Hand-over after the customer visit

The customer is a toy moulder that wants a product of its own beside contract work: a palm-size spaceman robot figure for children from five up. The child poses it and pushes it along by hand; nothing is driven or remote-controlled. They plan 200,000 a year.

The character artwork is fixed: a helmeted pilot under a clear bubble that leans forward, white armour, a blue spot on the chest, a pack on the back and a launcher on the right forearm.

What it has to do:
- Stand in the retail box, arms down, in a clear room 105 wide, 60 deep and 145 high (mm).
- Weigh 80 g at most, with cells.
- Roll on a table when pushed.
- Turn its arms right round, and hold them in any pose with a 5 g accessory in the hand. Swing its legs at least 40° forward and back.
- Let a child pull arms and legs off and push them back on. They should let go at 30 N or less.
- Play one of two tunes and light up at a press on the chest. The customer already buys the sound chip: 4.5 V nominal, 2.5 to 5 V allowed, under 5 µA asleep. It must still play after two years on the shelf.
- Hang from a 3 mm cord.

Safety: the head must stand a 70 N pull along the bubble's axis. IEC 62115 applies: cells may be reached only with a tool, and the fastener must stay on its cover. Expect drops from a table, 0.75 m, onto tiles.

Factory cost should stay under €3 with cells. The customer has no paint line, and has to buy every moving side core for its moulds outside, so it wants as few as possible. Assembly is by hand, at benches.

---

## What the figure has to carry

Only people load this toy. Three cases set sizes:

- **Pose.** An arm of about 7 g held level, its centre some 27 mm out, needs 0.007 × 9.81 × 27 = 1.9 mN m. The 5 g accessory, 49 mm out, adds 2.4. The shoulder must hold 4.3 mN m.
- **Lean.** Torso, head and arms weigh about 44 g, centred some 30 mm above the hips. Leaning flat, they ask 13 mN m of two hips.
- **Head pull.** 70 N along an axis tilted 43° is 51 N up and 48 N forward.

## Cells that fit a 33 mm chest

The chip wants 4.5 V, so the choice is between cell types.

| Option | Size | Mass | Result |
|---|---|---|---|
| Three AAA | 44.5 long each | about 34 g | the other parts weigh some 64 g: 98 g in all |
| One 3 V coin cell | 20 across | 3 g | only 0.5 V above the chip's lower limit, too little for the speaker's pulses |
| Three LR44 | 11.6 across, 16.2 stacked | 6 g | chosen |

Side by side, three LR44 need 34.8 mm, more than the chest's width. Stacked rearward behind the back, with contacts, floor and door, they would use practically all of the 60 mm depth. I lay the stack across the back, in a trough that sinks 2.9 mm into the torso. The figure is then 49 deep. The cells sit 15.3 behind the hip axis and move the balance back by only 6 × 15.3 / 70 = 1.3 mm. The rear wheels stand 13.8 behind it.

Asleep, a cell of about 120 mAh lasts 120 / 0.005 = 24,000 h, or 2.7 years. That covers two years on the shelf without a power switch, but two years take 88 of the 120 mAh, and self-discharge takes some more.

## Joints that hold a pose and let go

The arms must turn right round and the legs swing forward and back, so each limb turns about a crosswise axis.

A bare plastic peg gripped by plastic is the cheapest brake, but a few hundredths of a millimetre separate loose from stuck. I put a silicone O-ring, 7.5 × 1.8, between two plain bearings. The peg is 8 across with a neck of 7.7, and the groove is 10.6 across. The ring is squeezed (1.8 − 1.45) / 1.8 = 19% on the neck and 28% as the peg's head snaps through. An error of 0.05 in the gap shifts that by only 3 points.

| Joint | Needed | Ring gives (estimate) |
|---|---|---|
| Shoulder | 4.3 mN m | 25 to 33, at worst 14 |
| Hip, body leaning flat | 6.5 mN m each | the same |

Pull-off is estimated at 15 to 23 N.

The arms have no stop. Under each hip peg a lug runs in a slot with square ends, which stop the leg at 44° back and 53° forward. The thigh's inner face falls away to front and rear, to clear the pelvis on the way.

## Splitting the body without side cores

The torso splits into front and rear shells through the joint axes. Each shell then carries half of every bearing and ring groove, and opens straight. Three screws close it. The arms split the same way, so their peg necks release freely, and they are cemented.

The legs split sideways instead, because the two halves must trap the axles. Each wheel is 6 across, on a 2 × 10 steel pin in blind bosses, and holds the sole 1 mm off the table. The price is at the hip peg, which is drawn along its own axis: its neck is an undercut of 0.15 a side. It must be stripped off the tool or given a side core.

## Keeping the head on

Screws through the neck would show, and a glued neck would depend on one hidden joint. Instead, the collar under the dome has a hook on each side. Its toe butts against a stop in the front shell and lies under a ledge of the rear shell, so closing the torso locks the head.

Half the lift, 25.6 N, acts 0.9 mm out on a toe 5.5 long and 1.5 high: 23 N mm / 2.06 mm³ = 11 MPa. The forward pull adds 3. The pull passes ahead of the toe's middle, so its front end takes more, an estimated 18 MPa. ABS bears about 40 for a short time. The dome's glued skirt, about 120 mm², sees 0.6 MPa.

## Sound, light and one press

A blue button stands 1.1 proud of the chest. A separate switch and return spring would cost two parts. One silicone dome with a carbon pill does both jobs, and closes after 0.45 of the 0.8 mm stroke.

The board stands upright behind it. A bought 20 × 4 speaker faces four slots in the back, below the pack. A 3 mm LED in the neck lights the hollow helmet.

Three pairs of thin wire run inside the torso. The cell and speaker pairs must be long enough to solder with the shells open side by side. Their slack then goes round two posts; one and a half turns at 3 mm radius take up 28 mm.

## Pieces and how they are made

At 200,000 a year, moulding is the obvious route for the plastic. It asks for walls of 1.2 to 1.6, about 1.5° of draft, and pockets where a form would be solid. Without a paint line, colour comes from the material.

| Piece | Material | Process |
|---|---|---|
| Torso shells, arm and leg halves, collar, head, backpack, door | white ABS | injection moulding |
| Button | blue ABS | injection moulding |
| Dome | clear PC, for the drops | injection moulding, polished tool |
| Wheels | acetal, to run dry on steel | injection moulding |
| Key dome | silicone | compression moulding |
| Contact plates, one shape for both ends | DC01 steel, nickel plated | stamping |
| Cell spring | spring steel, nickel plated | coiling |
| Sound board | FR4 | etching and assembly |

Bought: O-rings, axle pins, thirteen 2 × 6 tapping screws, the door's M2 screw and its brass insert, speaker, LED, carbon pill and cells.

## Building and opening it

1. Lay the front shell on its face. Add button, key dome and board; drive two screws.
2. Build lamp, helmet and dome onto the collar, and lay it against its stops.
3. Fit insert and contacts to the backpack, screw it to the rear shell from inside, and glue in the speaker.
4. Solder the wires, test, lay in the O-rings, wind up the slack and close the torso.
5. Close each leg over its wheels with two screws. Cement the arms. Snap all four on.
6. Put in the cells, hook in the door and screw it down.

The user opens only the door. Three screws in the back open the torso for repair.

## Check against the brief

| Target | Verdict |
|---|---|
| Box 105 × 60 × 145 | met: about 93 × 49 × 126 |
| 80 g | about 70 g estimated; to be weighed |
| Rolls when pushed | to be tested |
| Arms turn right round | met, no stop |
| Pose with 5 g | to be tested; 4.3 mN m needed, 14 estimated at worst on an 8 mm peg |
| Legs 40° each way | met: 44° back, 53° forward |
| Limbs release by 30 N | missed: pulled sideways by foot or hand they jam, and at 30 N the hip peg is at its limit; 15 to 23 N estimated for a straight pull on an 8 mm peg. The push back on isn't worked out yet |
| Tunes and light at 4.5 V | to be tested; three cells give 4.5 V before they sag |
| Two years on the shelf | to be tested; about a quarter of the charge is left at 5 µA, less what the cells lose by themselves |
| 3 mm cord | met: the loop's opening is 4.5 high |
| Head, 70 N | to be tested; about 18 MPa estimated at the toes |
| Cells behind a tool, fastener kept | met by the waisted captive screw, whose 2 mm thread can't slip back through the door's 1.7 mm hole; that the door stays shut after drops is to be tested |
| Rest of IEC 62115 | to be tested, heating in a short circuit above all, as there is no fuse |
| Drops from 0.75 m | to be tested |
| €3 | not costed; served by no paint, no switch, one key part and one contact shape. Parts and bench time must be priced before release |
| Few side cores | only the hip pegs may need them; the toolmaker must settle whether their necks can be stripped before the moulds are ordered |
| Fixed artwork | leaning bubble, white armour, blue button, pack and right-arm launcher are drawn; the customer has yet to confirm the likeness |

**Weak spots.** A sideways pull of 30 N at the sole puts 30 × 67 / 48 mm³ = 42 MPa into the hip peg, and the corner at its lug suffers sooner. That is already about the limit of ABS; at 70 N it would break. The leg doesn't let go first. Its peg bears at two places 7.6 apart, each pressed with 67 / 7.6 = 8.8 times the pull, and even at a friction of 0.2 they hold back 2 × 0.2 × 8.8 = 3.5 times the pull: the peg jams. I chose a slim peg to keep the leg removable, but a child will pull the leg off by its foot, and a snapped peg leaves a sharp stump. The shoulder peg is as slim: 70 N sideways at the hand, 48 below it, puts 70 × 48 / 48 mm³ = 70 MPa into it and would break it too. With its bearings 6.5 apart it jams as well, held by 2 × 0.2 × 48 / 6.5 = 3 times the pull. Before the moulds for limbs and torso are ordered, the hip and shoulder pegs and their sockets must be made strong enough for 70 N at sole and hand, and the joints' hold, push-on and pull-off, by foot and hand too, must be worked out again and tested. The model still has the slim 8 mm pegs and their sockets at hips and shoulders. Small cells also sag under the speaker's pulses, so playing time needs a test.

design.py (build123d, millimetres) builds the pieces and their assembly, and ends with product, the parts list, where each made piece names the folder of its shop programs. Its other words: bodies: what moves as one, the first standing still; joins: how the copies of a body hold; joints: a tree, each at 0 in the pose drawn; holds_by: the pair that keeps a setting, or hand, or load; lifted: off the floor for this move; flexible: thin and springy; stops: copies that meet at the end of a range; rolls: how it runs on the floor; cables: drawn only; order: each copy with the way it comes from, and how far; show: about six seconds of the product at work; set: formed after fitting; along: threaded on before the wire is fixed; bends: pressed aside as the other moves; yearly: how many are made in a year; spec: the ratings, loads, sizes and flows of such a product; turn: leaves its place by turning; lead: screwed in along its way; tools: tool points with their payload. Part 1 of 3:

FILE: design.py
"""Mini Spaceman: a palm-size robot figure with snap-on limbs, wheels in its soles, a light and two tunes."""

import math
from functools import cache

from build123d import *

# Left and right are the robot's own: its left is +x. It looks along -y.


def oblong(a0, a1, b0, b1):
    return [(a0, b0), (a1, b0), (a1, b1), (a0, b1)]


def whole(half):
    """A symmetric outline from its half at a >= 0."""
    return [*half, *((-a, b) for a, b in half[::-1] if a)]


# ---- Mouldings and screws
WALL = 1.6
DRAFT = 1.5  # degrees
SINK = 0.4  # a sculpted form starts this far behind its parting, and is trimmed there
SCREW_D, SCREW_L, SCREW_HEAD_D, SCREW_HEAD_H = 2, 6, 3.8, 1.66  # tapping screw 2 x 6
PILOT_D, CLEAR_D, BOSS_D, WELL_D, WELL_BOSS_D = 1.6, 2.3, 4, 4.2, 6.4
WELL_FLOOR, TIP_ROOM = 1.5, 0.7
PIN_D, PIN_L, PIN_PLAY, PIN_POST_D, POST_D = 1.6, 2, 0.2, 2.4, 3.7  # moulded-on pins that locate two halves
SPIGOT_D, SPIGOT_L, SPIGOT_PLAY = 3.7, 0.8, 0.2

# ---- Axes
SHOULDER_Z, HIP_Z = 100.4, 68
HIP_BACK, HIP_FORWARD = -44, 53  # where the lug under the peg meets the square ends of its slot
SEAM_X, SEAM_GAP = 15.4, 0.2  # the plane in which each leg is split
SOLE_Z, WHEEL_W = 1, 4
FRONT_WHEEL_Y = -19.5
WHEEL_D, REAR_WHEEL_Y = 6, 13.8
WHEEL_GATE_W, WHEEL_GATE_SINK = 1.6, 0.4  # a notch in the hub keeps the gate's stub off the leg
AXLE_D, AXLE_L, AXLE_PLAY, AXLE_BOSS_D, WHEEL_PLAY = 2, 10, 0.2, 4.2, 0.4  # dowel pin ISO 2338
BUTTON_Z, BUTTON_TRAVEL = 88.2, 0.8  # the stroke ends on the key dome, whose pill is then pressed onto the board

# ---- Pegs of arms and legs. Each turns in two bearings and snaps through an O-ring between them, which is its brake
PEG_D, NECK_D, PEG_TIP_D, PEG_CORE_D, PEG_PLAY = 8, 7.7, 6.9, 3.6, 0.25
PEG_RAMP, PEG_ROOT, NECK_L = 20, 0.5, 1  # the tip's lead-in, in degrees; the blend into the arm
RING_BORE, RING_CORD, RING_GROOVE_D, RING_GROOVE_W = 7.5, 1.8, 10.6, 2.5  # ISO 3601-1; squeezed 19% on the neck, 28% as the head passes: about 27 mN m to turn, 15 to 23 N to pull off
RING_SEAT, LIP, LIP_BREAK, PAD_R = 1.05, 1.3, 0.2, 6.15  # from the ring's middle to the groove's outer side; the rib on each side of the groove, its broken edge and its half height
GROOVE_CORE = (0.6, 3.8)  # two slots in each half of a groove core it out, and key the ring against turning
SHOULDER_RING_X, SHOULDER_MOUTH_X, HIP_RING_X, HIP_MOUTH_X = 12.8, 17.1, 4.7, 9.6
END_PLAY = 0.1
HIP_COLLAR_D, HIP_RECESS_D, HIP_BOSS_D, HIP_BOSS_X = 12.2, 12.7, 17, 11.4
HIP_SLOT_X, HIP_LUG_R, HIP_LUG_ARC = HIP_RING_X + RING_SEAT + LIP, 8, 44  # the stop lug, which is the peg's gusset too: the floor and reach of its slot, and its width in degrees
HIP_LUG_BLEND = 0.4  # into the peg
HIP_SPIGOT_D, HIP_SPIGOT_L, HIP_SPIGOT_PLAY, LEG_RIB_T = 5.6, 2, 0.15, 1.2  # the outer leg half reaches into the peg's root, and a rib in each half ties it to the thigh's screw

# ---- Leg, seen from its side: rows are (z, front y, rear y, height over the seam, fullness); outlines are (y, z)
OUTER, INNER = 1, -1
THIGH = {OUTER: ((38, -7.6, 4, 5.9, 0.8), (43, -8.1, 4.8, 6, 0.8), (48, -8.3, 6.4, 6.3, 0.8), (54, -8.4, 7.4, 6, 0.8), (60, -8.4, 7.7, 5.1, 0.8), (65, -7.9, 7, 4.1, 0.8), (69, -6, 5.2, 3.1, 0.8), (71.3, -3.6, 3.1, 2.2, 0.8), (72.3, -1.3, 1.1, 1.4, 0.8))}
THIGH[INNER] = tuple((z, front, rear, h, 0.8) for (z, front, rear, *_), h in zip(THIGH[OUTER], (5.5, 5.9, 7.2, 7.6, 7.8, 7.4, 4.8, 2.9, 1.6)))
SHIN = ((5, -13, 11, 9.5, 0.7), (12, -12.5, 10.2, 9.5, 0.68), (18, -11.2, 9.9, 9.5, 0.66), (23, -9.9, 9.5, 9.4, 0.66), (29, -9.3, 8.6, 9, 0.67), (35, -9, 6.8, 8.2, 0.69), (39, -8.9, 5, 7.3, 0.72), (41, -8.8, 4.2, 6.5, 0.76))
SOLE = ((SOLE_Z, -25.9, 14, 9.6, 0.87), (2.2, -26.3, 14.4, 9.9, 0.87), (5.5, -26.2, 14.3, 9.9, 0.87), (7.4, -25.7, 13.4, 9.6, 0.87), (8.4, -24.9, 11.6, 9.1, 0.87))
HEEL = ((SOLE_Z, 5, 18.2, 6.6, 0.72), (2.2, 5, 18.5, 6.8, 0.72), (5.5, 5, 18.4, 6.8, 0.72), (7.3, 5, 17.4, 6.4, 0.72), (8.1, 5, 15.4, 5.6, 0.72))  # the round back of the heel
TOE = ((5, -24.8, -2, 8.8, 0.7), (8.5, -24.4, -2, 8.5, 0.69), (12, -22.8, -2, 7.5, 0.67), (15, -20, -2, 6.2, 0.65), (17.3, -16.4, -3, 4.8, 0.62), (18.8, -13.2, -5, 3, 0.6), (19.5, -11, -6.4, 1.1, 0.6))
TOE_CAP = [(-28, 7.6), (-13.6, 7.6), (-12.8, 15.7), (-28, 14.2)]
TOE_TAB, TOE_TAB_H = [(-26.6, 6.2), (-23, 6.2), (-23, 7.9), (-25.9, 7.9)], 3
INSTEP_TAB, INSTEP_TAB_H = [(-20.1, 14.9), (-18.2, 14), (-16.8, 15.6), (-18.3, 16.7)], 1.8
TOE_LUG = ((1.2, -20.9, -17.1, 9.9, 0.9), (2.6, -21.4, -16.6, 10.6, 0.9), (4.6, -21.3, -16.7, 10.5, 0.9), (6.4, -20.2, -17.8, 9.4, 0.9))
KNEE_PAD = [(-12, 32), (-4.4, 34.6), (-4.6, 38.4), (-6.6, 42), (-12, 42)]
KNEE_TAB, KNEE_TAB_H = oblong(-9.7, -6, 28, 33.6), (1.7, 1.7, 2.7)
SHIN_STRIP = [(-4.6, 35), (-5.5, 35), (-5.3, 26.2), (-6.3, 24.6), (-7.6, 15), (-4.5, 18.8)]
KNEE_BLOCKS = ((oblong(-9, -5, 44, 52), 2.8), (oblong(-9.3, -5.4, 47.2, 51.7), 1.4), (oblong(-8.4, -4.6, 46.2, 49.4), 4.4))
KNEE_Y, KNEE_Z, KNEE_D, KNEE_H, KNEE_CAP_D, KNEE_CAP_H = -1.7, 42, 10.2, 8.3, 5.4, 9
KNEE_RIVET = (-5.6, 36.4, 1.1)  # y, z, diameter
HIP_CAP_D, HIP_CAP_H, HIP_CAP_DISH_D, HIP_CAP_BOSS_D = 8.2, 5.4, 5, 2.6
THIGH_STRIPE = [(-5.3, 44.8), (-4, 46), (-2, 55), (0.6, 58), (4.6, 58.4), (4.4, 66), (-5.2, 68), (-6.1, 60)]
THIGH_PLATE = [(-3.3, 45.8), (-1.5, 54.6), (1, 57.4), (5.2, 57.6), (4.4, 47)]
THIGH_PANEL, THIGH_PANEL_H = oblong(-10, -5, 51, 65), 3.3
THIGH_RIB = [(-7.4, 50), (-5.6, 50), (-5.2, 65), (-6.9, 65)]
THIGH_BOX, THIGH_BOX_H = [(-5.6, 48.4), (1, 48.4), (3.4, 50.4), (3.4, 57.8), (-5.6, 57.8)], 10.1
THIGH_BOX_LINE_Z = 53.4
THIGH_BOX_CORE = [(-4, 49.9), (-0.6, 49.9), (-0.6, 50.6), (-3.2, 52), (-4, 52)]
PISTON_Y, PISTON_FOOT_H = -2.4, 8.4
PISTON = ((1.3, 2.5, 13.9), (2.1, 3.3, 14.8), (4.2, 3.3, 14.9), (6, 2.6, 14.1), (6.3, 2.2, 13.7), (7.4, 2, 13.4), (12.1, 2, 13.4), (12.4, 2.9, 14.4), (15.7, 2.9, 14.4), (16, 2.5, 14), (17.5, 2.3, 13.7), (17.8, 1.5, 12.8), (21, 1.4, 12.6), (23.5, 0.9, 11.4))  # z, half width, height
FAIRING = ((19.5, -1.6, 1.2, 10.4, 0.7), (22.5, -4.4, 2, 11.8, 0.7), (27, -4.8, 2.2, 11.3, 0.7), (31, -4.4, 1.6, 10.3, 0.7), (33.9, -3, 0, 8.7, 0.7))
PISTON_CORE = ((9.4, -3.2, -1.6, 12, 0.9), (20, -3.2, -1.6, 11.3, 0.9), (28, -3.2, -1.6, 9.4, 0.9))
LEG_SCREWS = ((-2.4, 5.4), (0.2, 54.6))
LEG_PINS = ((-13, 12), (1.5, 27))
PELVIS_SLOPE, THIGH_FACE_X, THIGH_RELIEF = 26, 10.3, 36  # the thigh's slanted inner face, its x on the hip axis, and the turn of its front and rear facets

# ---- Torso, seen from the front: rows are (z, half width, depth to the front, fullness, depth to the rear); outlines are (x, z)
FRONT, REAR = -1, 1
CHEST_ROWS = ((81, 12.6, 9.8, 0.64, 12.3), (82.5, 13.9, 10.6, 0.63, 12.3), (86, 15.3, 12, 0.63, 12.2), (90, 16, 13, 0.67, 12), (95, 16.3, 13.2, 0.73, 12), (99, 16.4, 12.4, 0.77, 12), (103, 16.3, 10.4, 0.78, 12), (106, 15.8, 8.4, 0.76, 12), (110, 14.7, 6, 0.72, 12), (114, 12.7, 4, 0.7, 11.9), (117, 9.7, 3, 0.7, 11.5), (119.5, 5.6, 2.5, 0.7, 10.8))
BELLY_ROWS = ((56.5, 4.1, 3.6, 0.85, 3.6), (57.4, 4.7, 5.1, 0.85, 5.2), (60, 6, 6.7, 0.85, 7.4), (64, 7.9, 8, 0.82, 9.8), (69.5, 10.6, 8.9, 0.74, 11.6), (72.6, 12.1, 9.1, 0.7, 11.9), (75, 12.2, 9.1, 0.69, 11.9), (86, 12.2, 9.1, 0.69, 11.9))
CHEST, BELLY = ({FRONT: tuple((z, -w, w, d, k) for z, w, d, k, _ in rows), REAR: tuple((z, -w, w, d, full) for z, w, _, _, d in rows)} for rows, full in ((CHEST_ROWS, 0.82), (BELLY_ROWS, 0.98)))
BACK_Y, BACK_Z = 11, 90.3  # the flat seat for the backpack, and where it begins
SHIELD_FOOT = 8
SHIELD = tuple((z, -w, w, d - SHIELD_FOOT, 0.9) for z, w, d in ((80.4, 2.6, 10.9), (81.6, 4.4, 11.8), (84.5, 5.7, 13.6), (88.5, 6.8, 14.9), (92.3, 6.5, 15.4), (94.6, 5.3, 15.3), (97.3, 4.1, 14.5), (99.5, 2.6, 13.4), (100.3, 1.1, 12.8)))
SHIELD_LINE = [(3.1, 91.6), (3.5, 91.4), (4.9, 94), (4.5, 94.2)]
CHEST_PLATE, CHEST_PLATE_H = [(4.2, 99.1), (8.3, 101.3), (11.2, 99.8), (11.1, 97.6), (7, 95.8), (6, 93), (4, 94.4)], (14, 12.1, 11.6)
VENT = [(5.8, 93.7), (7.9, 92.4), (12.7, 94.4), (15.8, 99.2), (15.5, 103.6), (11.2, 99.9), (10.8, 98), (6.7, 96.4)]
RIB_PLATE = [(4, 85), (13.6, 81.6), (18, 81.4), (18, 87.4), (11.6, 89.6), (4, 88.4)]
FLANK_PANEL = [(12.6, 89.6), (18.2, 87.8), (18.2, 97.4), (15.3, 97.4)]
SIDE_BAND = [(11.7, 88.3), (18.4, 85.2), (18.4, 88.8), (14.2, 92.6)]
HOSES = ([(12.4, 94.2), (12, 92.9), (11.3, 91.8), (10.3, 90.8), (9.1, 90.1), (7.9, 89.6), (6.8, 89.3)], [(6.9, 87.4), (8.1, 87), (9.3, 86.5), (10.4, 86.1)])
HOSE_D, HOSE_RIB_D, HOSE_END = 0.9, 1.15, (11.5, 85.7, 1.8)
BELLY_PANEL = [(2.5, 75), (8.2, 75), (9.3, 82), (3, 82)]
BELLY_RIB = [(6.3, 75.2), (7.7, 75.2), (8.7, 82), (6.9, 82)]
BELLY_RIDGE, BELLY_RIDGE_H = whole([(2.9, 74.8), (4.4, 82)]), (10.3, 10.9, 10.9)
WAIST_BLOCKS = ((oblong(8.4, 11.6, 75.3, 78.6), 0.75), (oblong(9.6, 11.4, 73.2, 74.8), 0.4), (oblong(9.6, 11.4, 78.2, 82), 0.4))
BELT = [(1.3, 63.2), (4.2, 63.2), (5.5, 68.5), (9.6, 70.3), (10.1, 75.6), (1.3, 75.6)]
GROIN_WING = [(3.6, 63.8), (5, 63.6), (8.6, 69.8), (4, 70.6)]
BUCKLE = whole([(1.3, 70.3), (2.4, 72.2), (5.9, 73.4), (5.9, 75.4)])
DIMPLE_Z, DIMPLE_SIZE, DIMPLE_FLOOR = 76.2, (2.4, 4.8), 9.7
SHOULDER_COLLAR_D = 12.8
TORSO_SCREWS = ((-11.6, 91.1), (11.6, 91.1), (0, 61))

# ---- Collar, head and dome: t runs up and back along the collar, h along its axis, both from the dome's centre
DOME_Y, DOME_Z, DOME_D, DOME_WALL, COLLAR_TILT = -2.7, 111.2, 26.2, 1.2, 43
COLLAR_D, COLLAR_H, DECK_H, DECK_T, DOME_PLAY = 28.7, 3.6, -1.6, 1.3, 0.12
DOME_GATE_W, DOME_GATE_ROOM = 3, 0.3  # a relief at the back of the dome's seat takes the stub of its gate
SEAT_RISE, NECK_X = 36, 9.6  # the funnel round the collar, in degrees; the half width of the opening under its front
COLLAR_SEAT = [(COLLAR_D / 2 + 0.05 + out, out * math.tan(math.radians(SEAT_RISE)) - COLLAR_H) for out in (0, 20)]  # (radius, h)
# A hook on each side of the collar: its level toe lies under a ledge of the rear shell, and butts against a stop of the front shell
HOOK_X, HOOK_STEM, HOOK_TOE, HOOK_PLAY, LEDGE_T = 10.8, 2.2, 1.6, 0.15, 1.8
HOOK_Y, HOOK_Z = (END_PLAY, 5.6), (106.9, 108.4)  # the toe, as it stands on the robot
HOOK_TIE_T, HOOK_TIE_H, HOOK_PAD = 1.1, 3, 2.4  # a rib under the deck from hook to hook; a pad that ties each to the skirt reaches this far round it
DECK_STUDS, DECK_STUD_R, DECK_STUD_D = (28, 41, 54), 10.75, 1.9
HELMET = tuple((t, -w, w, h, 0.62) for t, w, h in ((-10.6, 1, 1), (-10.2, 2.4, 2.4), (-9.2, 3.9, 4.3), (-7, 5.9, 6.9), (-4.5, 7.2, 8.8), (-1.5, 7.7, 9.8), (2, 7.6, 10), (5, 6.6, 8.8), (7, 4.8, 6.4), (8.2, 2.2, 2.8)))
CREST = whole([(2.3, -3), (3.4, 1), (3.2, 7.4)])
CREST_CHANNEL, BROW_PLATE = whole([(1.4, -1.4), (2.1, 1.4), (2, 7.8)]), whole([(3, -7), (2.6, -2)])
VISOR = whole([(1.5, 107.9), (2.1, 105), (3.3, 105), (4.2, 108), (6.6, 110.8), (6.7, 114)])  # (x, z), as it stands on the robot
VISOR_FACETS = ((104, ((1.2, 10.6), (3.3, 9.2), (7.4, 5.4))), (112.3, ((2.5, 10.5), (4.7, 9), (7.4, 5.6))))  # z, then (x, depth) of the visor's ridges
BROW_RISE = 9  # the brow slopes out to the skin
EAR_AT, EAR_W, EAR_T, CONSOLE_H, HEAD_WALL = -3.2, 4, 1.1, 2, 1.2
REST_ARC = 122  # the head rest, in degrees

# ---- Backpack, seen from the front: outlines are (x, z)
PACK_Y, PACK_Z, PACK_RAKE, PACK_BACK_Y = 17, 108, 0.2, 22.7  # the raked middle plane of the frame; the rear face
PACK_FRAME = whole([(6.5, 90.6), (12.8, 99.6), (13.7, 114), (12, 120.4), (9, 126.4)])
PACK_GRIP = whole([(9.4, 119), (7.8, 123.5)])
PACK_FRAME_T = 4
PACK_FACE = whole([(5.6, 91.6), (11.6, 100.2), (11.8, 113), (8, 116.4)])  # against the back
PACK_WAIST = whole([(5.9, 91.1), (12.2, 100), (12.9, 114.2), (11, 118.6)])
PACK_BACK = whole([(5.6, 91.9), (11.7, 100.2), (12.4, 114), (10.6, 118.5)])  # the door, and the brow above it
PACK_SCOOP = oblong(-6.8, 6.8, 116.9, 121)  # behind the head

# ---- Left arm, seen from the front: outlines are (x, z). Rows are (s, inner u, outer u, depth, fullness), with s down the arm and u across it
ARM_X, ARM_SPLAY = 23.7, 19  # where the arm's line passes the shoulder axis, and its angle from the upright
ELBOW_S, ARM_RAKE, ELBOW_BEND = 17, 0.2, 0.44  # the upper arm leans back, and the forearm comes forward: slopes
ARM_DISC_D, ARM_FACE_X = 15.2, 18.3
ARMOUR = ((ARM_FACE_X, 90.6, 108, 6.6, 0.7), (19.4, 90, 108.6, 7, 0.7), (21, 90.2, 108.6, 7, 0.7), (24, 92.8, 107.8, 6.9, 0.74), (27, 94.3, 106, 6.6, 0.76), (30, 94.3, 103, 6, 0.78), (32.2, 94.1, 100, 5.1, 0.78), (33.4, 95.2, 98.4, 3.9, 0.72))  # x, low z, high z
ARMOUR_BAND = [(18.8, 101.3), (23.3, 101.2), (25, 99.7), (35, 97.7), (35, 91), (24, 87), (18.8, 87)]
ARMOUR_PLATE = [(23, 105.2), (25.4, 103.9), (27.6, 101.9), (29.5, 99.3), (35.4, 98.1), (36, 112), (23, 112)]
ARMOUR_RIDGE = [(22.6, 107.9), (25.6, 106.3), (28.4, 103.8), (30.4, 101.4), (31.6, 99.8), (35.8, 97.9), (36.4, 112.4), (22.6, 112.4)]
ARMOUR_CLASP, ARMOUR_CLASP_H = [(31.4, 94.4), (33, 94.2), (33.9, 96), (34, 98.4), (31.4, 99.4)], 2.4
ARMOUR_BUCKLE = [(29.8, 98.9), (29.8, 95.4), (35.2, 94.6), (35.2, 98.3)]
ARMOUR_RIVETS, ARMOUR_RIVET_D = ((22, 99.8), (21.3, 98.5), (22.8, 98.5)), 1.1
POD = [(18.1, 103.2), (23.7, 103.2), (23.7, 112.2), (20.9, 113.1), (18.1, 112.2)]
POD_H = (8.1, 8.1, 4.4)
POD_LAMPS, POD_LAMP_D = ((20.9, 110), (20.9, 106.1)), 2.8
UPPER_ARM = ((3, -4.4, 4.2, 4.2, 0.6), (15, -4.3, 4, 4.2, 0.6), (ELBOW_S, -4.7, 4.1, 4.4, 0.6), (20, -4.8, 4.1, 4.5, 0.6))
SLEEVE = ((4, -5.5, 4.9, 4.9, 0.62), (13.3, -5.4, 4.8, 4.8, 0.62), (13.9, -4.9, 4.4, 4.45, 0.62))
BICEPS, BICEPS_H, BICEPS_TAG = oblong(-2.7, 2.7, 5, 15.4), 5.5, oblong(-0.8, 1.6, 11.4, 14)  # (u, s)
FOREARM = ((19, -4.4, 3.6, 4.1, 0.6), (24, -5.4, 4.6, 5.3, 0.6), (37.5, -5.6, 4.6, 5.3, 0.6))
GUARD = ((17.8, -5.1, 4.4, 5, 0.62), (18.8, -6.2, 4.6, 5.5, 0.62), (22.3, -7.3, 4.2, 5.9, 0.62), (22.6, -7.6, 4.2, 6.2, 0.62), (26, -8.8, 3.4, 6.7, 0.62), (29.2, -6.3, 2.4, 5.6, 0.62))
GAUNTLET = ((17.9, -4.4, 6.2, 5.7, 0.66), (21, -5.2, 7, 6.3, 0.66), (26, -5.8, 7.8, 6.6, 0.66), (31, -6, 7.9, 6.4, 0.66), (38, -6, 6.8, 5.8, 0.66))
GAUNTLET_FRAME = [(31, 86), (31, 78.3), (33.4, 77.4), (35, 71.3), (34.3, 70.1), (27, 65.4), (27, 58), (48, 58), (48, 89)]
GAUNTLET_SHIELD = [(34.1, 87), (34.3, 83), (35.8, 75), (36.1, 71), (35.1, 69.3), (28, 64.9), (28, 59), (47, 59), (47, 88)]
GAUNTLET_TAG = oblong(31.8, 32.9, 78.9, 81.5)
SHIELD_TIP = ((17.2, 5.7, 6.7, 1.3, 0.7), (18.4, 4.9, 7.1, 3.2, 0.7), (20, 4.2, 7.2, 4.4, 0.7), (22, 3.6, 7, 4.6, 0.7))
SHIELD_STRIP, SHIELD_STRIP_H = [(6.6, 25.6), (8.6, 25.8), (8.9, 31), (7.8, 36.8), (6, 36.8)], 2.6  # (u, s), left arm only
CUFF = ((35, -5.7, 5.6, 5.6, 0.62), (35.6, -6.5, 6.4, 6.4, 0.62), (37.8, -6.1, 6.7, 6.3, 0.62), (38.4, -6.3, 7.6, 6.9, 0.62), (41.1, -6.2, 7.5, 6.8, 0.62), (42, -5.5, 6.7, 6, 0.62))
CUFF_RISE = 0.14  # the cuff's edge rises toward the front
WRIST, WRIST_H = [(33.2, 59.6), (39, 57.4), (39, 64), (33.2, 62)], 3
FINGERS, FINGERS_H = [(38, 64), (38.1, 58.4), (36.8, 56.2), (37.8, 52), (37.8, 50.5), (34.7, 49.4), (34.2, 47.9), (37.6, 48.1), (40.5, 50.5), (41.4, 54.4), (41.4, 65)], 4.4
MIDDLE_FINGERS, MIDDLE_FINGERS_H = [(38.6, 56), (38.4, 50), (34, 48.6), (33.9, 47), (34.6, 46.3), (38, 46.8), (41, 49.8), (41.9, 54), (41.7, 56)], 2.2
KNUCKLES = ([(36, 54), (42, 55), (42, 55.5), (36, 54.5)], [(37.3, 51.1), (40.4, 49.3), (40.7, 49.8), (37.6, 51.6)])  # grooves across the fingers
HAND_BACK, HAND_BACK_H = [(39, 64.3), (39, 54.6), (42.2, 54.2), (42.9, 55.6), (42.8, 59.6), (41.7, 65.2)], 3.2
CLAW = (35, 52)  # the middle of the opening between thumb and fingers
THUMB, THUMB_H = [(35, 60.6), (32.4, 59.8), (31, 57.4), (30, 54), (30.4, 51.3), (31.6, 50.7), (33, 51.4), (33.4, 53.6), (34.6, 55.4), (36.2, 57.6)], 2.2
THUMB_X, THUMB_Z, THUMB_BALL_D, THUMB_BALL_H, THUMB_DISC_D, THUMB_DISC_H = 35.1, 59.5, 7.4, 3.4, 3.6, 4
THUMB_CREASE = [(29.6, 55.6), (34.2, 54), (34.4, 54.5), (29.8, 56.1)]
LAUNCHER, LAUNCHER_H = [(35.8, 85.4), (37.4, 69), (48, 74.6), (45.6, 78.6), (42, 83.8), (39.4, 85.6)], (4.8, 6.2, 3.2)  # right arm only
LAUNCHER_BANDS = ([(38.4, 76.2), (38.6, 74.9), (47.1, 76.7), (46.7, 78.1)], [(39.4, 70.4), (40.6, 68.9), (48.6, 74.1), (48.5, 75.4), (47.6, 75.9)])
LAUNCHER_PANELS = ([(38.8, 83), (40.4, 77.6), (43.2, 78.6), (41, 83.4)], [(42.6, 74.9), (43.8, 73.8), (46, 75.4), (45.4, 75.8)])
ARM_ROOM = ((1, -4.4, 4.2, 4.2, 0.6), (ELBOW_S, -4.4, 4.1, 4.3, 0.6), (20, -5.8, 6, 5.4, 0.62), (26, -7.4, 7.6, 6.1, 0.62), (29, -5.6, 7.8, 5.4, 0.62), (35, -5.6, 7, 5.5, 0.62), (39.4, -5.8, 7, 5.9, 0.62))
PALM_CORE, PALM_CORE_H = [(33.4, 60.2), (33.6, 57.4), (39, 56.4), (39.4, 53), (40.3, 53), (40.6, 62)], 1.9
LAUNCHER_CORE, LAUNCHER_CORE_H = [(37.6, 83.2), (38, 71.6), (45.4, 75.2), (41.2, 82.2)], (3, 4.2, 2)
POD_CORE, POD_CORE_H = oblong(19.8, 22, 104.8, 111), (5.6, 5.6, 3)
ARM_PINS = ((26, 100.4), (36, 69))

# ---- Button, key dome and board
BUTTON_D, BUTTON_HOLE_D, BUTTON_FACE_Y, BUTTON_CROWN_R, BUTTON_TILT = 8.8, 9.4, -16, 11, 8
BUTTON_RING_D, SYMBOL_D, SYMBOL_LINE, SYMBOL_DEPTH = 5.6, 2.4, 0.45, 0.2
FLANGE_Y, FLANGE_D, FLANGE_T, BUTTON_WALL, STEM_D, KEY_W, KEY_R = -11.1, 10.8, 1, 1.2, 2.8, 2, 6.8
FOOT_R, FOOT_SIZE, FOOT_GAP = 4.6, (2.2, 1), 1.2  # the button's two feet, which land only under an overload
BOARD_Y, BOARD_T, BOARD_HOLE_X, BOARD_HOLE_D = -5, 1, 7.7, 2.2
BOARD_OUTLINE = whole([(8, -6.6), (10.5, -4), (10.5, 0.6), (8.6, 2.5), (8.6, 9.4)])  # about the button's axis
KEY_BASE, KEY_BASE_T, KEY_H, KEY_SKIRT_D, KEY_TOP_D, KEY_WEB, KEY_PRELOAD = 7.8, 0.8, 4.2, 6.2, 4.4, 0.55, 0.15
KEY_PEG, KEY_PEG_D, KEY_PEG_GRIP, KEY_PEG_L, KEY_VENT_W = 3.1, 1.2, 0.25, 1.8, 0.8
PILL_D, PILL_T, PILL_GAP = 2.2, 0.5, 0.6  # carbon contact: it closes after 0.45; a button tilted by a push at its edge lands a foot only after 0.65
# Wire holes of the board
PADS = {"cells plus": (6.8, 7.6), "cells minus": (-6.8, 7.6), "speaker plus": (4.6, 7.6), "speaker minus": (-4.6, 7.6), "lamp plus": (1.1, 7.6), "lamp minus": (-1.1, 7.6)}
WIRE_D, WIRE_HOLE_D = 0.7, 0.8  # AWG 30
WIRE_POST, WIRE_POST_D, WIRE_POST_Y = (5.2, 78.8), 1.5, 3.6  # (x, z) and the end of a post round which the slack is wound
WIRE_COIL_R, WIRE_COIL_PITCH, WIRE_COIL_Y = 3, 1.2, {"cells": -1.8, "speaker": 1.2}

# ---- Speaker 20 x 4 and lamp
SPEAKER_Y, SPEAKER_Z, SPEAKER_SEAT_D, SPEAKER_RING_T, SPEAKER_RING_H = 9.2, 84.4, 20.3, 1.1, 1.4
SPEAKER_D, SPEAKER_H, SPEAKER_RIM, SPEAKER_RIM_H = 20, 4, 1.6, 0.5
SPEAKER_TRAY, SPEAKER_FLOOR, SPEAKER_CUP, SPEAKER_VENT = 2, 14.6, 10, 1.6
GRILLE_PITCH, GRILLE_W, GRILLE_LENGTHS = 2.9, 1.6, (10, 14, 15.5, 14)
LED_D, LED_FLANGE_D, LED_FLANGE_H, LED_H, LED_LEAD_L, LED_PITCH = 3, 3.8, 1, 5.2, 4, 2.54  # T-1 lamp
LED_T, LED_SOCKET_D, LED_SOCKET_H, LED_PLAY = 1, 5.6, 1.2, 0.2

# ---- Cells, contacts and door
CELL_D, CELL_H, CELL_CAP_D, CELL_CAP_H, CELLS = 11.6, 5.4, 9, 0.4, 3  # LR44, IEC 60086
CELL_Y, CELL_Z, TROUGH_D, TROUGH_X, TROUGH_WALL = 15.3, 106.2, 12, 10.1, 1.2
MARK_X, MARK_L, MARK_LINE, MARK_DEPTH = 6.2, 3.2, 0.6, 0.25  # plus, minus and a cell's outline, sunk in the trough
DOOR_Z, DOOR_T, DOOR_WALL, DOOR_PLAY = 115.4, 1.4, 1.2, 0.15
TONGUE_W, TONGUE_L, TONGUE_T, DOOR_SWING = 5.4, 1.9, 1.25, 12  # the door is hooked in at this angle
POCKET_FLOOR_Y, NOTCH_Z = 12.5, 114.1  # the pockets beside the trough are the nail notches too: they reach below the cells' middle
LOW_POCKET = whole([(4.7, 93), (6.3, 95.2), (5, 96.4), (5, CELL_Z)])
TOP_POCKET, CORNER_POCKET = oblong(-10.8, 10.8, 113.8, 115.5), [(7.2, 114), (10.2, 114), (8.9, 115.3), (7.2, 115.3)]
PACK_SCREWS = ((-7.2, 97.6), (7.2, 97.6), (-5, 114.4), (5, 114.4))
INSERT_D, INSERT_L, INSERT_Y, INSERT_BOSS_D = 3, 3, 15.6, 6.4  # heat-set brass insert M2; its rear face
DOOR_SCREW_Z, DOOR_HEAD_Y, DOOR_FLOOR, DOOR_BOSS_D, DOOR_HOLE_D = 95.1, 20.6, 1.4, 6, 1.7
DOOR_CONE_D, DOOR_CONE_ANGLE = 4.2, 25  # the end of the door's boss centres in a cone over the insert
DOOR_SCREW_L, DOOR_THREAD_L, DOOR_PITCH, DOOR_WAIST_D, DOOR_HEAD_D, DOOR_HEAD_H = 8, 3, 0.4, 1.4, 3.8, 1.4  # captive screw M2: its waist lies in the door's hole
CONTACT_T, CONTACT_X, CONTACT_BEND_R, GROOVE_W, WING_PLAY = 0.3, 10, 0.3, 0.5, 0.15
CONTACT_W, CONTACT_FOOT_Y, WING_W, WING_Y = 7, 10.7, 12.6, (12.6, 17.2)
PIP_D, PIP_H = 3.2, 0.4  # it touches the first cell, or centres the spring
RAMP_W, RAMP_Y, RAMP_L, RAMP_ANGLE = 5, 19.2, 1.3, 30  # the lead-in for the last cell
TAG_W, TAG_Y, TAG_L, TAG_ANGLE, TAG_HOLE_D, TAG_SLOT = 2.4, 8.3, 3, 60, 1, (0.6, 2.8)  # bent over in front of the trough, the tag locks the plate in
SPRING_D, SPRING_WIRE, SPRING_COILS, SPRING_FREE_L = 5, 0.4, 2.5, 5.8  # 3.2 N on the tallest cells, 1.9 N on the shortest


# ---------------------------------------------------------------- Sculpted forms
# A half shell is laid out on its parting: at(a, b, h) is the point h above the place (a, b).
# Its rows are (b, a0, a1, h, k): at b it spans a0 to a1 and is h high; k = 0.55 is an ellipse, k = 1 nearly square.

LEAN = math.tan(math.radians(DRAFT))


@cache
def fine_rows(rows, wall=0):
    """Close rows on curves that pass through the given ones without overshoot, set in by wall (out, if it is negative)."""
    steps = [math.hypot(q[0] - p[0], max(abs(v - u) for u, v in zip(p[1:4], q[1:4]))) for p, q in zip(rows, rows[1:])]
    rates = [[(v - u) / step for u, v in zip(p, q)] for p, q, step in zip(rows, rows[1:], steps)]
    slopes = [rates[0], *([2 * u * v / (u + v) if u * v > 0 else 0 for u, v in zip(p, q)] for p, q in zip(rates, rates[1:])), rates[-1]]
    fine = []
    for i, step in enumerate(steps):
        count = math.ceil(step / 0.1)
        for t in (j / count for j in range(count)):
            blend = ((1 + 2 * t) * (1 - t) ** 2, t * t * (3 - 2 * t), step * t * (1 - t) ** 2, step * t * t * (t - 1))
            fine.append([sum(w * v for w, v in zip(blend, values)) for values in zip(rows[i], rows[i + 1], slopes[i], slopes[i + 1])])
    fine.append(list(rows[-1]))
    if not wall:
        return fine
    pick, out = (min if wall > 0 else max), []
    for b, *_, k in fine:
        if fine[0][0] + wall <= b <= fine[-1][0] - wall:
            near = [(row, math.copysign(math.sqrt(wall**2 - (row[0] - b) ** 2), wall)) for row in fine if abs(row[0] - b) < abs(wall)]
            a0, a1, h = (way * pick(way * row[i] - skin for row, skin in near) for i, way in ((1, -1), (2, 1), (3, 1)))
            if a1 - a0 > 1.4 and h > 0.7:
                out.append([b, a0, a1, h, k])
    return out


def even_rows(fine):
    """Rows at even steps along the form, so that the loft through them doesn't bulge."""
    run = [0]
    for p, q in zip(fine, fine[1:]):
        run.append(run[-1] + math.hypot(q[0] - p[0], max(abs(v - u) for u, v in zip(p[1:4], q[1:4]))))
    count = max(round(run[-1] / 1.8), 6)
    return [fine[min(range(len(run)), key=lambda j: abs(run[j] - run[-1] * i / count))] for i in range(count + 1)]


def flank(foot, crest, h, k, sink):
    """The Bezier points of a section from its foot to its crest; it leaves the parting with draft."""
    return [(foot, -sink), (foot + math.copysign(1.5 * LEAN * (k * h + sink), crest - foot), k * h), (crest + k * (foot - crest), h), (crest, h)]


@cache
def hull(at, rows, wall=0, ruled=False):
    """A half body lofted through its rows, with drafted ends; with wall, the room inside it or a skin over it."""
    sink = SINK + abs(wall) / 2
    rows = [(b, a0 + wall, a1 - wall, h - wall, k) for b, a0, a1, h, k in rows] if ruled else even_rows(fine_rows(rows, wall))
    sections = []
    for b, a0, a1, h, k in rows:
        lean = LEAN * (1 - 2 * (b - rows[0][0]) / (rows[-1][0] - rows[0][0]))
        sides = [[at(a, b + lean * up, up) for a, up in flank(foot, (a0 + a1) / 2, h, k, sink)] for foot in (a0, a1)]
        sections.append(Wire([Edge.make_bezier(*sides[0]), Edge.make_bezier(*sides[1][::-1]), Edge.make_line(sides[1][0], sides[0][0])]))
    return Solid.make_loft(sections, ruled)


def height(rows, a, b):
    """How high a hull is over (a, b)."""
    _, a0, a1, h, k = min(fine_rows(rows), key=lambda row: abs(row[0] - b))
    points = flank(a0 if a < (a0 + a1) / 2 else a1, (a0 + a1) / 2, h, k, SINK)
    curve = [[sum(math.comb(3, i) * t**i * (1 - t) ** (3 - i) * p[j] for i, p in enumerate(points)) for j in (0, 1)] for t in (n / 100 for n in range(101))]
    return min(curve, key=lambda p: abs(p[0] - a))[1]


def inset(outline, by):
    """An outline with each corner drawn in by its own amount, or all by one."""
    amounts = by if isinstance(by, list) else [by] * len(outline)
    corners = [Vector(*p) for p in outline]
    way = math.copysign(1, sum(p.cross(q).Z for p, q in zip(corners, corners[1:] + corners[:1])))
    out = []
    for before, p, after, amount in zip(corners[-1:] + corners, corners, corners[1:] + corners[:1], amounts):
        n1, n2 = (Vector(-d.Y, d.X).normalized() * way for d in (p - before, after - p))
        moved = p + (n1 + n2) * (amount / (1 + n1.dot(n2)))
        out.append((moved.X, moved.Y))
    return out


def ring(at, outline, heights, corner=0):
    """An outline laid at these heights, its corners rounded over this length."""
    heights = heights if isinstance(heights, list) else [heights] * len(outline)
    points = [at(a, b, h) for (a, b), h in zip(outline, heights)]
    if not corner:
        return Wire.make_polygon(points)
    toward = lambda p, q: p + (q - p) * min(corner / (q - p).length, 0.45)
    bends = [(toward(p, before), p, toward(p, after)) for before, p, after in zip(points[-1:] + points, points, points[1:] + points[:1])]
    return Wire([edge for bend, following in zip(bends, bends[1:] + bends[:1]) for edge in (Edge.make_bezier(*bend), Edge.make_line(bend[2], following[0]))])


def slope(outline, top):
    """The plane through the heights of an outline's first three corners, or a level one."""
    if not isinstance(top, tuple):
        return lambda a, b: top
    p, q, r = (Vector(a, b, h) for (a, b), h in zip(outline, top))
    n = (q - p).cross(r - p)
    return lambda a, b: p.Z - (n.X * (a - p.X) + n.Y * (b - p.Y)) / n.Z


def plate(at, outline, top, bevel=0, foot=-SINK, corner=0):
    """A flat-topped armour plate with drafted sides and a bevelled edge."""
    level = slope(outline, top)
    tall = max(level(*p) for p in outline) - bevel
    layers = [(inset(outline, -LEAN * (tall - max(foot, 0))), None), (outline, bevel)] + [(inset(outline, bevel), 0)] * bool(bevel)
    return Solid.make_loft([ring(at, line, foot if drop is None else [level(*p) - drop for p in line], corner) for line, drop in layers], True)


def pillow(at, outline, top, edge):
    """A plate with a flowing outline and a rounded edge."""
    level, sections = slope(outline, top), []
    for t in (i / 6 for i in range(7)):
        drawn_in, rise = edge * t**3 + 4 * LEAN * t, 1 - (1 - t) ** 2.2
        sections.append(Wire([Edge.make_spline([at(a, b, (level(a, b) + SINK) * rise - SINK) for a, b in inset(outline, drawn_in)], periodic=True, parameters=list(range(len(outline) + 1)))]))
    return Solid.make_loft(sections)


def relief(at, rows, outline, lift, bevel=0, on=None):
    """A panel that follows a hull and stands lift above it. on: the hull's own layout, where it differs from the outline's."""
    skin = hull(on or at, rows, -lift)
    top = max(row[3] for row in rows) + lift + 1
    if not bevel:
        return plate(at, inset(outline, LEAN * 2), top, foot=-2) & skin
    under = [max(height(rows, a, b), 0.8) for a, b in outline]
    layers = [(-LEAN * top, -2), (0, under), (bevel, [h + lift + 0.15 for h in under]), (bevel + 0.15, top)]
    return Solid.make_loft([ring(at, inset(outline, by), h) for by, h in layers], True) & skin


def stud(at, a, b, top, d, edge=0.3, foot=-SINK):
    """A round boss along the pull with a rounded edge."""
    axis = Plane(at(a, b, foot), z_dir=at(a, b, 1) - at(a, b, 0))
    with BuildPart() as boss:
        with BuildSketch(Plane.XZ):
            Polygon((0, 0), (d / 2 + LEAN * (top - foot), 0), (d / 2, top - foot), (0, top - foot), align=None)
            if edge:
                fillet(vertices().group_by(Axis.Y)[-1].sort_by(Axis.X)[-1], edge)
        revolve(axis=Axis.Z)
    return axis * boss.part.solid()


def bore(at, a, b, low, high, d):
    """A plain pin or hole along the pull."""
    return Solid.make_cylinder(d / 2, high - low, Plane(at(a, b, low), z_dir=at(a, b, 1) - at(a, b, 0)))


def post(at, a, b, d, low=-1, high=20):
    """A boss inside a shell, d across at the parting and thicker toward the wall."""
    return Solid.make_cone(d / 2 + low * LEAN / 2, d / 2 + high * LEAN / 2, high - low, Plane(at(a, b, low), z_dir=at(a, b, 1) - at(a, b, 0)))


def web(at, outline, low):
    """A rib or pad inside a shell, which ends low above the parting and is thicker toward the wall."""
    return plate(lambda a, b, h: at(a, b, 14 - h), outline, 14 - low, foot=0)


def screw_spigot(at, a, b):
    """The end of a screw boss, which locates in the other shell."""
    return bore(at, a, b, -SPIGOT_L, 0.6, SPIGOT_D)


def pilot(at, a, b, mouth, floor, d=PILOT_D):
    """A cored hole with a little draft, d across at half its depth."""
    taper = (floor - mouth) * LEAN / 5
    return Solid.make_cone(d / 2 + taper, d / 2 - taper, floor - mouth, Plane(at(a, b, mouth), z_dir=at(a, b, 1) - at(a, b, 0)))


def screw_pilot(at, a, b, depth=SCREW_L - WELL_FLOOR + TIP_ROOM):
    return pilot(at, a, b, -SPIGOT_L - 0.2, depth - SPIGOT_L)


def screw_well(at, a, b):
    """The spigot's seat, the screw's hole and the well for its head."""
    return [bore(at, a, b, -1, SPIGOT_L, SPIGOT_D + SPIGOT_PLAY), bore(at, a, b, 0, 5, CLEAR_D), post(at, a, b, WELL_D, SPIGOT_L + WELL_FLOOR)]


def turned(profile, z):
    """A profile of (x, radius) revolved about the crosswise axis at height z."""
    with BuildPart() as part:
        with BuildSketch(Plane.XY.offset(z)):
            Polygon((profile[0][0], 0), *profile, (profile[-1][0], 0), align=None)
        revolve(axis=Axis((0, 0, z), (1, 0, 0)))
    return part.part.solid()


def block(x, y, z):
    """A box between pairs of coordinates."""
    return Solid.make_box(*(abs(b - a) for a, b in (x, y, z)), Plane((min(x), min(y), min(z))))


def both(*shapes):
    """Shapes on the left, and their mirror images on the right."""
    return [*shapes, *(shape.mirror(Plane.YZ) for shape in shapes)]


def kept(shape, *planes):
    """What lies in front of all these planes."""
    for plane in planes:
        shape = shape & Solid.make_box(400, 400, 200, plane.shift_origin(plane.from_local_coords((-200, -200, 0))))
    return shape


def groove_span(ring_x):
    return ring_x + RING_SEAT - RING_GROOVE_W, ring_x + RING_SEAT


def peg_head(ring_x):
    """The x of a peg's tip, and that where its lead-in ends and its head begins to bear."""
    head_x = groove_span(ring_x)[0] - LIP
    return head_x - (PEG_D - PEG_TIP_D) / 2 / math.tan(math.radians(PEG_RAMP)), head_x


def peg(ring_x, z, *root):
    """A peg of one diameter that points to -x, with a shallow neck for the O-ring at ring_x; root: the (x, d) of its far end."""
    tip_x, head_x = peg_head(ring_x)
    neck = ((-NECK_L / 2 - 0.45, PEG_D), (-NECK_L / 2, NECK_D), (NECK_L / 2, NECK_D), (NECK_L / 2 + 0.7, PEG_D))
    return turned([(x, d / 2) for x, d in ((tip_x, PEG_TIP_D), (head_x, PEG_D), *((ring_x + along, d) for along, d in neck), *root)], z)


def socket(ring_x, z, mouth_x, flare, grow=0):
    """A peg's two bearings with the O-ring's groove between them, and a lead-in of this width from mouth_x on."""
    (inner, outer), r, floor = groove_span(ring_x), (PEG_D + PEG_PLAY) / 2 + grow, RING_GROOVE_D / 2 + grow
    inner, outer = inner - grow, outer + grow
    groove = ((inner - LIP_BREAK, r), (inner, r + LIP_BREAK), (inner, floor), (outer, floor), (outer, r + LIP_BREAK), (outer + LIP_BREAK, r))
    return turned([(peg_head(ring_x)[0] - 0.6, r), *groove, (mouth_x, r), (mouth_x + flare, r + flare), (mouth_x + flare + 1, r + flare)], z)


def hip_sector(x0, x1, r, back, forward, lean=0):
    """A sector about the hip's axis, between two angles from the plumb line; lean: what it gains on each side toward x1."""
    sections = []
    for x, more in ((x0, 0), (x1, lean)):
        at = lambda angle, reach: Vector(x, 0, HIP_Z) + Vector(0, 0, -reach).rotate(Axis.X, -angle)
        ends = [at(angle + way * math.degrees(more / r), r + more) for angle, way in ((back, -1), (forward, 1))]
        apex = at((back + forward) / 2, -2 * more)
        sections.append(Wire([Edge.make_line(apex, ends[0]), Edge.make_three_point_arc(ends[0], at((back + forward) / 2, r + more), ends[1]), Edge.make_line(ends[1], apex)]))
    return Solid.make_loft(sections, True)


# ---------------------------------------------------------------- Legs


@cache
def leg_at(side, base=0):
    return lambda y, z, h: Vector(SEAM_X + side * (h + base), y, z)


def leg_parting(side, h=0):
    return Plane((SEAM_X + side * h, 0, 0), z_dir=(side, 0, 0))


def thigh_faces(wall=0):
    """The thigh's inner face falls away to front and rear, so that it clears the pelvis through the whole swing."""
    tilt = math.radians(PELVIS_SLOPE)
    normals = [Vector(math.cos(tilt), 0, -math.sin(tilt)).rotate(Axis.X, swing) for swing in (-THIGH_RELIEF, 0, THIGH_RELIEF)]
    return [Plane(Vector(THIGH_FACE_X, 0, HIP_Z) + n * wall, z_dir=n) for n in normals]


@cache
def leg_rooms(side, wall=WALL):
    """The hollows of a leg half."""
    at = leg_at(side)
    thigh = hull(at, ((30, -6.4, 3, 5.2, 0.8), *THIGH[side]), wall)
    sole = kept(hull(at, SOLE[:3] + ((9, *SOLE[2][1:]),), wall), Plane((0, 0, 7.9 - wall), z_dir=(-side * LEAN, 0, -1)))
    rooms = [thigh if side == OUTER else kept(thigh, *thigh_faces(wall)), hull(at, ((2, *SHIN[0][1:]), *SHIN), wall), sole, hull(at, ((2.4, *TOE[0][1:]), *TOE), wall)]
    rooms.append(stud(at, KNEE_Y, KNEE_Z, KNEE_H - wall, KNEE_D - 2 * wall - 0.6, 0.6, -1.5))
    if side == OUTER:
        rooms.append(hull(at, PISTON_CORE, ruled=True))
    else:
        rooms.append(plate(at, THIGH_BOX_CORE, THIGH_BOX_H - wall, foot=-1.2))
    return rooms

@cache
def leg_skin(side):
    """The outside of a half of the left leg."""
    at, rim = leg_at(side), leg_parting(side, SEAM_GAP / 2)
    with BuildPart() as skin:
        add(kept(hull(at, THIGH[side]), rim))
        add(kept(plate(at, THIGH_PANEL, THIGH_PANEL_H) & hull(at, THIGH[side], -0.3), rim))
        add([kept(plate(at, outline, h, 0.2), rim) for outline, h in KNEE_BLOCKS])
        if side == OUTER:
            add(relief(at, THIGH[side], THIGH_STRIPE, 0.4) & block((SEAM_X + 1, 40), (-20, 20), (0, 80)))
            add(kept(relief(at, THIGH[side], THIGH_PLATE, 0.8), leg_parting(side, 1)))
            add(stud(at, 0, HIP_Z, HIP_CAP_H, HIP_CAP_D, 0.6, foot=1))
            add(bore(at, 0, HIP_Z, HIP_CAP_H - 0.3, HIP_CAP_H + 1, HIP_CAP_DISH_D), mode=Mode.SUBTRACT)
            add(stud(at, 0, HIP_Z, HIP_CAP_H, HIP_CAP_BOSS_D, 0.2, HIP_CAP_H - 1))
        else:
            add(kept(relief(at, THIGH[side], THIGH_RIB, 0.35), leg_parting(side, 1)))
            line = plate(leg_at(-side, -THIGH_BOX_H - 1), oblong(-7, 5, THIGH_BOX_LINE_Z - 0.2, THIGH_BOX_LINE_Z + 0.2), THIGH_BOX_H - 4)
            add(plate(at, THIGH_BOX, THIGH_BOX_H, 0.8, foot=3) - (line - plate(at, inset(THIGH_BOX, 0.3), THIGH_BOX_H - 0.3, 0.7, foot=3)))
            add(kept(skin.part, *thigh_faces()), mode=Mode.REPLACE)
        for rows in (SHIN, SOLE, HEEL, TOE):
            add(kept(hull(at, rows), rim))
        add(kept(relief(at, TOE, TOE_CAP, 0.35), rim))
        add(kept(relief(at, SHIN, KNEE_PAD, 0.55), rim, Plane((0, 0, SHIN[-1][0] - 0.2), z_dir=(-side * LEAN, 0, -1))))
        add(kept(relief(at, SHIN, SHIN_STRIP, 0.4), leg_parting(side, 1)))
        add([kept(plate(at, KNEE_TAB, KNEE_TAB_H), rim), kept(plate(at, TOE_TAB, TOE_TAB_H, 0.2), rim), kept(plate(at, INSTEP_TAB, INSTEP_TAB_H), rim)])
        add(hull(leg_at(side, 6), tuple((z, y0, y1, h - 6, k) for z, y0, y1, h, k in TOE_LUG)))
        add([stud(at, KNEE_Y, KNEE_Z, KNEE_H, KNEE_D, 1, foot=2), stud(at, KNEE_Y, KNEE_Z, KNEE_CAP_H, KNEE_CAP_D, 0.5, foot=5)])
        add(stud(at, *KNEE_RIVET[:2], height(SHIN, *KNEE_RIVET[:2]) + 1, KNEE_RIVET[2], foot=3))
        if side == OUTER:
            add(hull(leg_at(side, PISTON_FOOT_H), tuple((z, PISTON_Y - r, PISTON_Y + r, h - PISTON_FOOT_H, 0.72) for z, r, h in PISTON), ruled=True))
            add(hull(leg_at(side, 7), tuple((z, y0, y1, h - 7, k) for z, y0, y1, h, k in FAIRING)))
    return skin.part


def wheel_wells(side, grow=0):
    """Room for the wheels, and their slots in the sole."""
    return [stud(leg_at(side), y, WHEEL_D / 2, WHEEL_W / 2 + WHEEL_PLAY - 0.1 + grow, WHEEL_D + 2 * (WHEEL_PLAY + grow), 0, -1) for y in (FRONT_WHEEL_Y, REAR_WHEEL_Y)]


@cache
def leg_half(side):
    # a half of the left leg: the outer one has the screw bosses, the inner one their wells and the hip peg
    at, wheels = leg_at(side), (FRONT_WHEEL_Y, REAR_WHEEL_Y)
    collar_x, rim_x, recess_r = HIP_MOUTH_X + END_PLAY, SEAM_X - SEAM_GAP / 2, HIP_RECESS_D / 2
    bosses = [post(at, *place, BOSS_D if side == OUTER else WELL_BOSS_D, -2) for place in LEG_SCREWS]
    bosses += [post(at, *place, PIN_POST_D if side == OUTER else POST_D, -2) for place in LEG_PINS] + [post(at, y, WHEEL_D / 2, AXLE_BOSS_D, -2) for y in wheels]
    bosses.append(web(at, oblong(-LEG_RIB_T / 2, LEG_RIB_T / 2, LEG_SCREWS[1][1], HIP_Z), 0.3))
    if side == INNER:
        bosses += [post(at, 0, HIP_Z, HIP_BOSS_D, SEAM_X - HIP_BOSS_X), post(at, 0, HIP_Z, PEG_D, -2), web(at, oblong(-9, 9, HIP_Z - 2, HIP_Z + 5), -2)]
    else:
        bosses += [post(at, 0, HIP_Z, HIP_SPIGOT_D + 0.6, -2), web(at, oblong(LEG_SCREWS[0][0] - 1.2, LEG_SCREWS[0][0] + 1.2, 0, LEG_SCREWS[0][1]), 1)]
    with BuildPart() as half:
        add(leg_skin(side))
        if side == INNER:
            lug = hip_sector(HIP_SLOT_X - 2 * HIP_LUG_BLEND, collar_x + 0.1, HIP_LUG_R + 1, -HIP_LUG_ARC / 2, HIP_LUG_ARC / 2, 0.03)
            add(turned([(HIP_SLOT_X, recess_r + 1.5), (collar_x, recess_r)], HIP_Z) - lug, mode=Mode.SUBTRACT)
            add(turned([(HIP_SLOT_X - HIP_LUG_BLEND, PEG_D / 2 - 0.1), (HIP_SLOT_X + 0.25, PEG_D / 2 + HIP_LUG_BLEND), (HIP_SLOT_X + 0.75, HIP_LUG_R - 0.3), (collar_x + 0.3, HIP_LUG_R - 0.3)], HIP_Z) & lug)
        for room in leg_rooms(side):
            add(room.cut(*bosses), mode=Mode.SUBTRACT)
        if side == INNER:
            add(peg(HIP_RING_X, HIP_Z, (HIP_SLOT_X - 0.3, PEG_D), (rim_x - 0.4, PEG_D + 0.15)))
        add(wheel_wells(side), mode=Mode.SUBTRACT)
        add([pilot(at, y, WHEEL_D / 2, WHEEL_W / 2, AXLE_L / 2 + AXLE_PLAY, AXLE_D + 0.15) for y in wheels], mode=Mode.SUBTRACT)
        if side == OUTER:
            add([screw_spigot(at, *place) for place in LEG_SCREWS] + [bore(at, *place, -PIN_L, 1, PIN_D) for place in LEG_PINS])
            add([screw_pilot(at, *LEG_SCREWS[0], 12), screw_pilot(at, *LEG_SCREWS[1])], mode=Mode.SUBTRACT)  # the lower one also cores the piston's foot
            add(stud(leg_at(INNER), 0, HIP_Z, HIP_SPIGOT_L, HIP_SPIGOT_D - 0.1, 0.3))
            add(pilot(at, 0, HIP_Z, -HIP_SPIGOT_L - 0.2, HIP_CAP_H - 0.3 - WALL, HIP_SPIGOT_D - 2.4), mode=Mode.SUBTRACT)
        else:
            add([tool for place in LEG_SCREWS for tool in screw_well(at, *place)] + [bore(at, *place, 0, PIN_L + PIN_PLAY, PIN_D + PIN_PLAY) for place in LEG_PINS], mode=Mode.SUBTRACT)
            add(pilot(at, 0, HIP_Z, 1, SEAM_X - peg_head(HIP_RING_X)[1], PEG_CORE_D), mode=Mode.SUBTRACT)
            add(bore(at, 0, HIP_Z, 0, HIP_SPIGOT_L + PIN_PLAY, HIP_SPIGOT_D + HIP_SPIGOT_PLAY), mode=Mode.SUBTRACT)
    return half.part


def make_left_leg_outer():
    return leg_half(OUTER)


def make_left_leg_inner():
    return leg_half(INNER)


def make_right_leg_outer():
    return mirror(leg_half(OUTER), Plane.YZ)


def make_right_leg_inner():
    return mirror(leg_half(INNER), Plane.YZ)


def make_wheel():
    r, hub = WHEEL_D / 2, (AXLE_D + AXLE_PLAY) / 2
    with BuildPart() as wheel:
        with BuildSketch(Plane.XZ):  # the tread is slightly crowned; the hub stands proud of it
            with BuildLine():
                Polyline((hub, 0), (hub, WHEEL_W / 2), (hub + 1, WHEEL_W / 2), (hub + 1.2, WHEEL_W / 2 - 0.2), (r - 0.3, WHEEL_W / 2 - 0.2), (r - 0.04, WHEEL_W / 2 - 0.45), (r, 0))
                mirror(about=Plane.XZ)
            make_face()
        revolve(axis=Axis.Z)
        with Locations((0, 0, WHEEL_W / 2 - WHEEL_GATE_SINK)):
            Box(WHEEL_D, WHEEL_GATE_W, WHEEL_W, align=(Align.MIN, Align.CENTER, Align.MIN), mode=Mode.SUBTRACT)
    return wheel.part


# ---------------------------------------------------------------- Arms

ARM_DOWN = Vector(math.sin(math.radians(ARM_SPLAY)), -math.cos(math.radians(ARM_SPLAY)))


def arm_middle(x, z):
    """The y of the seam between an arm's halves."""
    s = Vector(x - ARM_X, z - SHOULDER_Z).dot(ARM_DOWN)
    return ARM_RAKE * (SHOULDER_Z - z) - ELBOW_BEND * max(s - ELBOW_S, 0)


@cache
def arm_at(side):
    return lambda x, z, h: Vector(x, arm_middle(x, z) + side * h, z)


@cache
def along_arm(side):
    return lambda u, s, h: arm_at(side)(ARM_X + s * ARM_DOWN.X - u * ARM_DOWN.Y, SHOULDER_Z + s * ARM_DOWN.Y + u * ARM_DOWN.X, h)


@cache
def across_arm(side):
    return lambda z, x, h: arm_at(side)(x, z, h)


@cache
def forearm_at(side):
    """The forearm's plane, carried on past the elbow."""
    origin, along_x, along_z = (arm_at(side)(*p, 0) for p in ((30, 60), (31, 60), (30, 61)))
    return lambda x, z, h: origin + (along_x - origin) * (x - 30) + (along_z - origin) * (z - 60) + Vector(0, side * h, 0)


@cache
def arm_side(side, h=0):
    """All that lies on one side of the bent seam."""
    at, planes = along_arm(side), []
    for s in (ELBOW_S - 10, ELBOW_S + 10):
        normal = (at(1, s, h) - at(0, s, h)).cross(at(0, s + 1, h) - at(0, s, h))
        planes.append(Plane(at(0, s, h), z_dir=normal * -math.copysign(1, normal.Y)))
    space = block((0, 70), (-30, 30), (30, 130))
    return kept(space, *planes) if side == FRONT else space - kept(block((-1, 71), (-31, 31), (29, 131)), *planes)
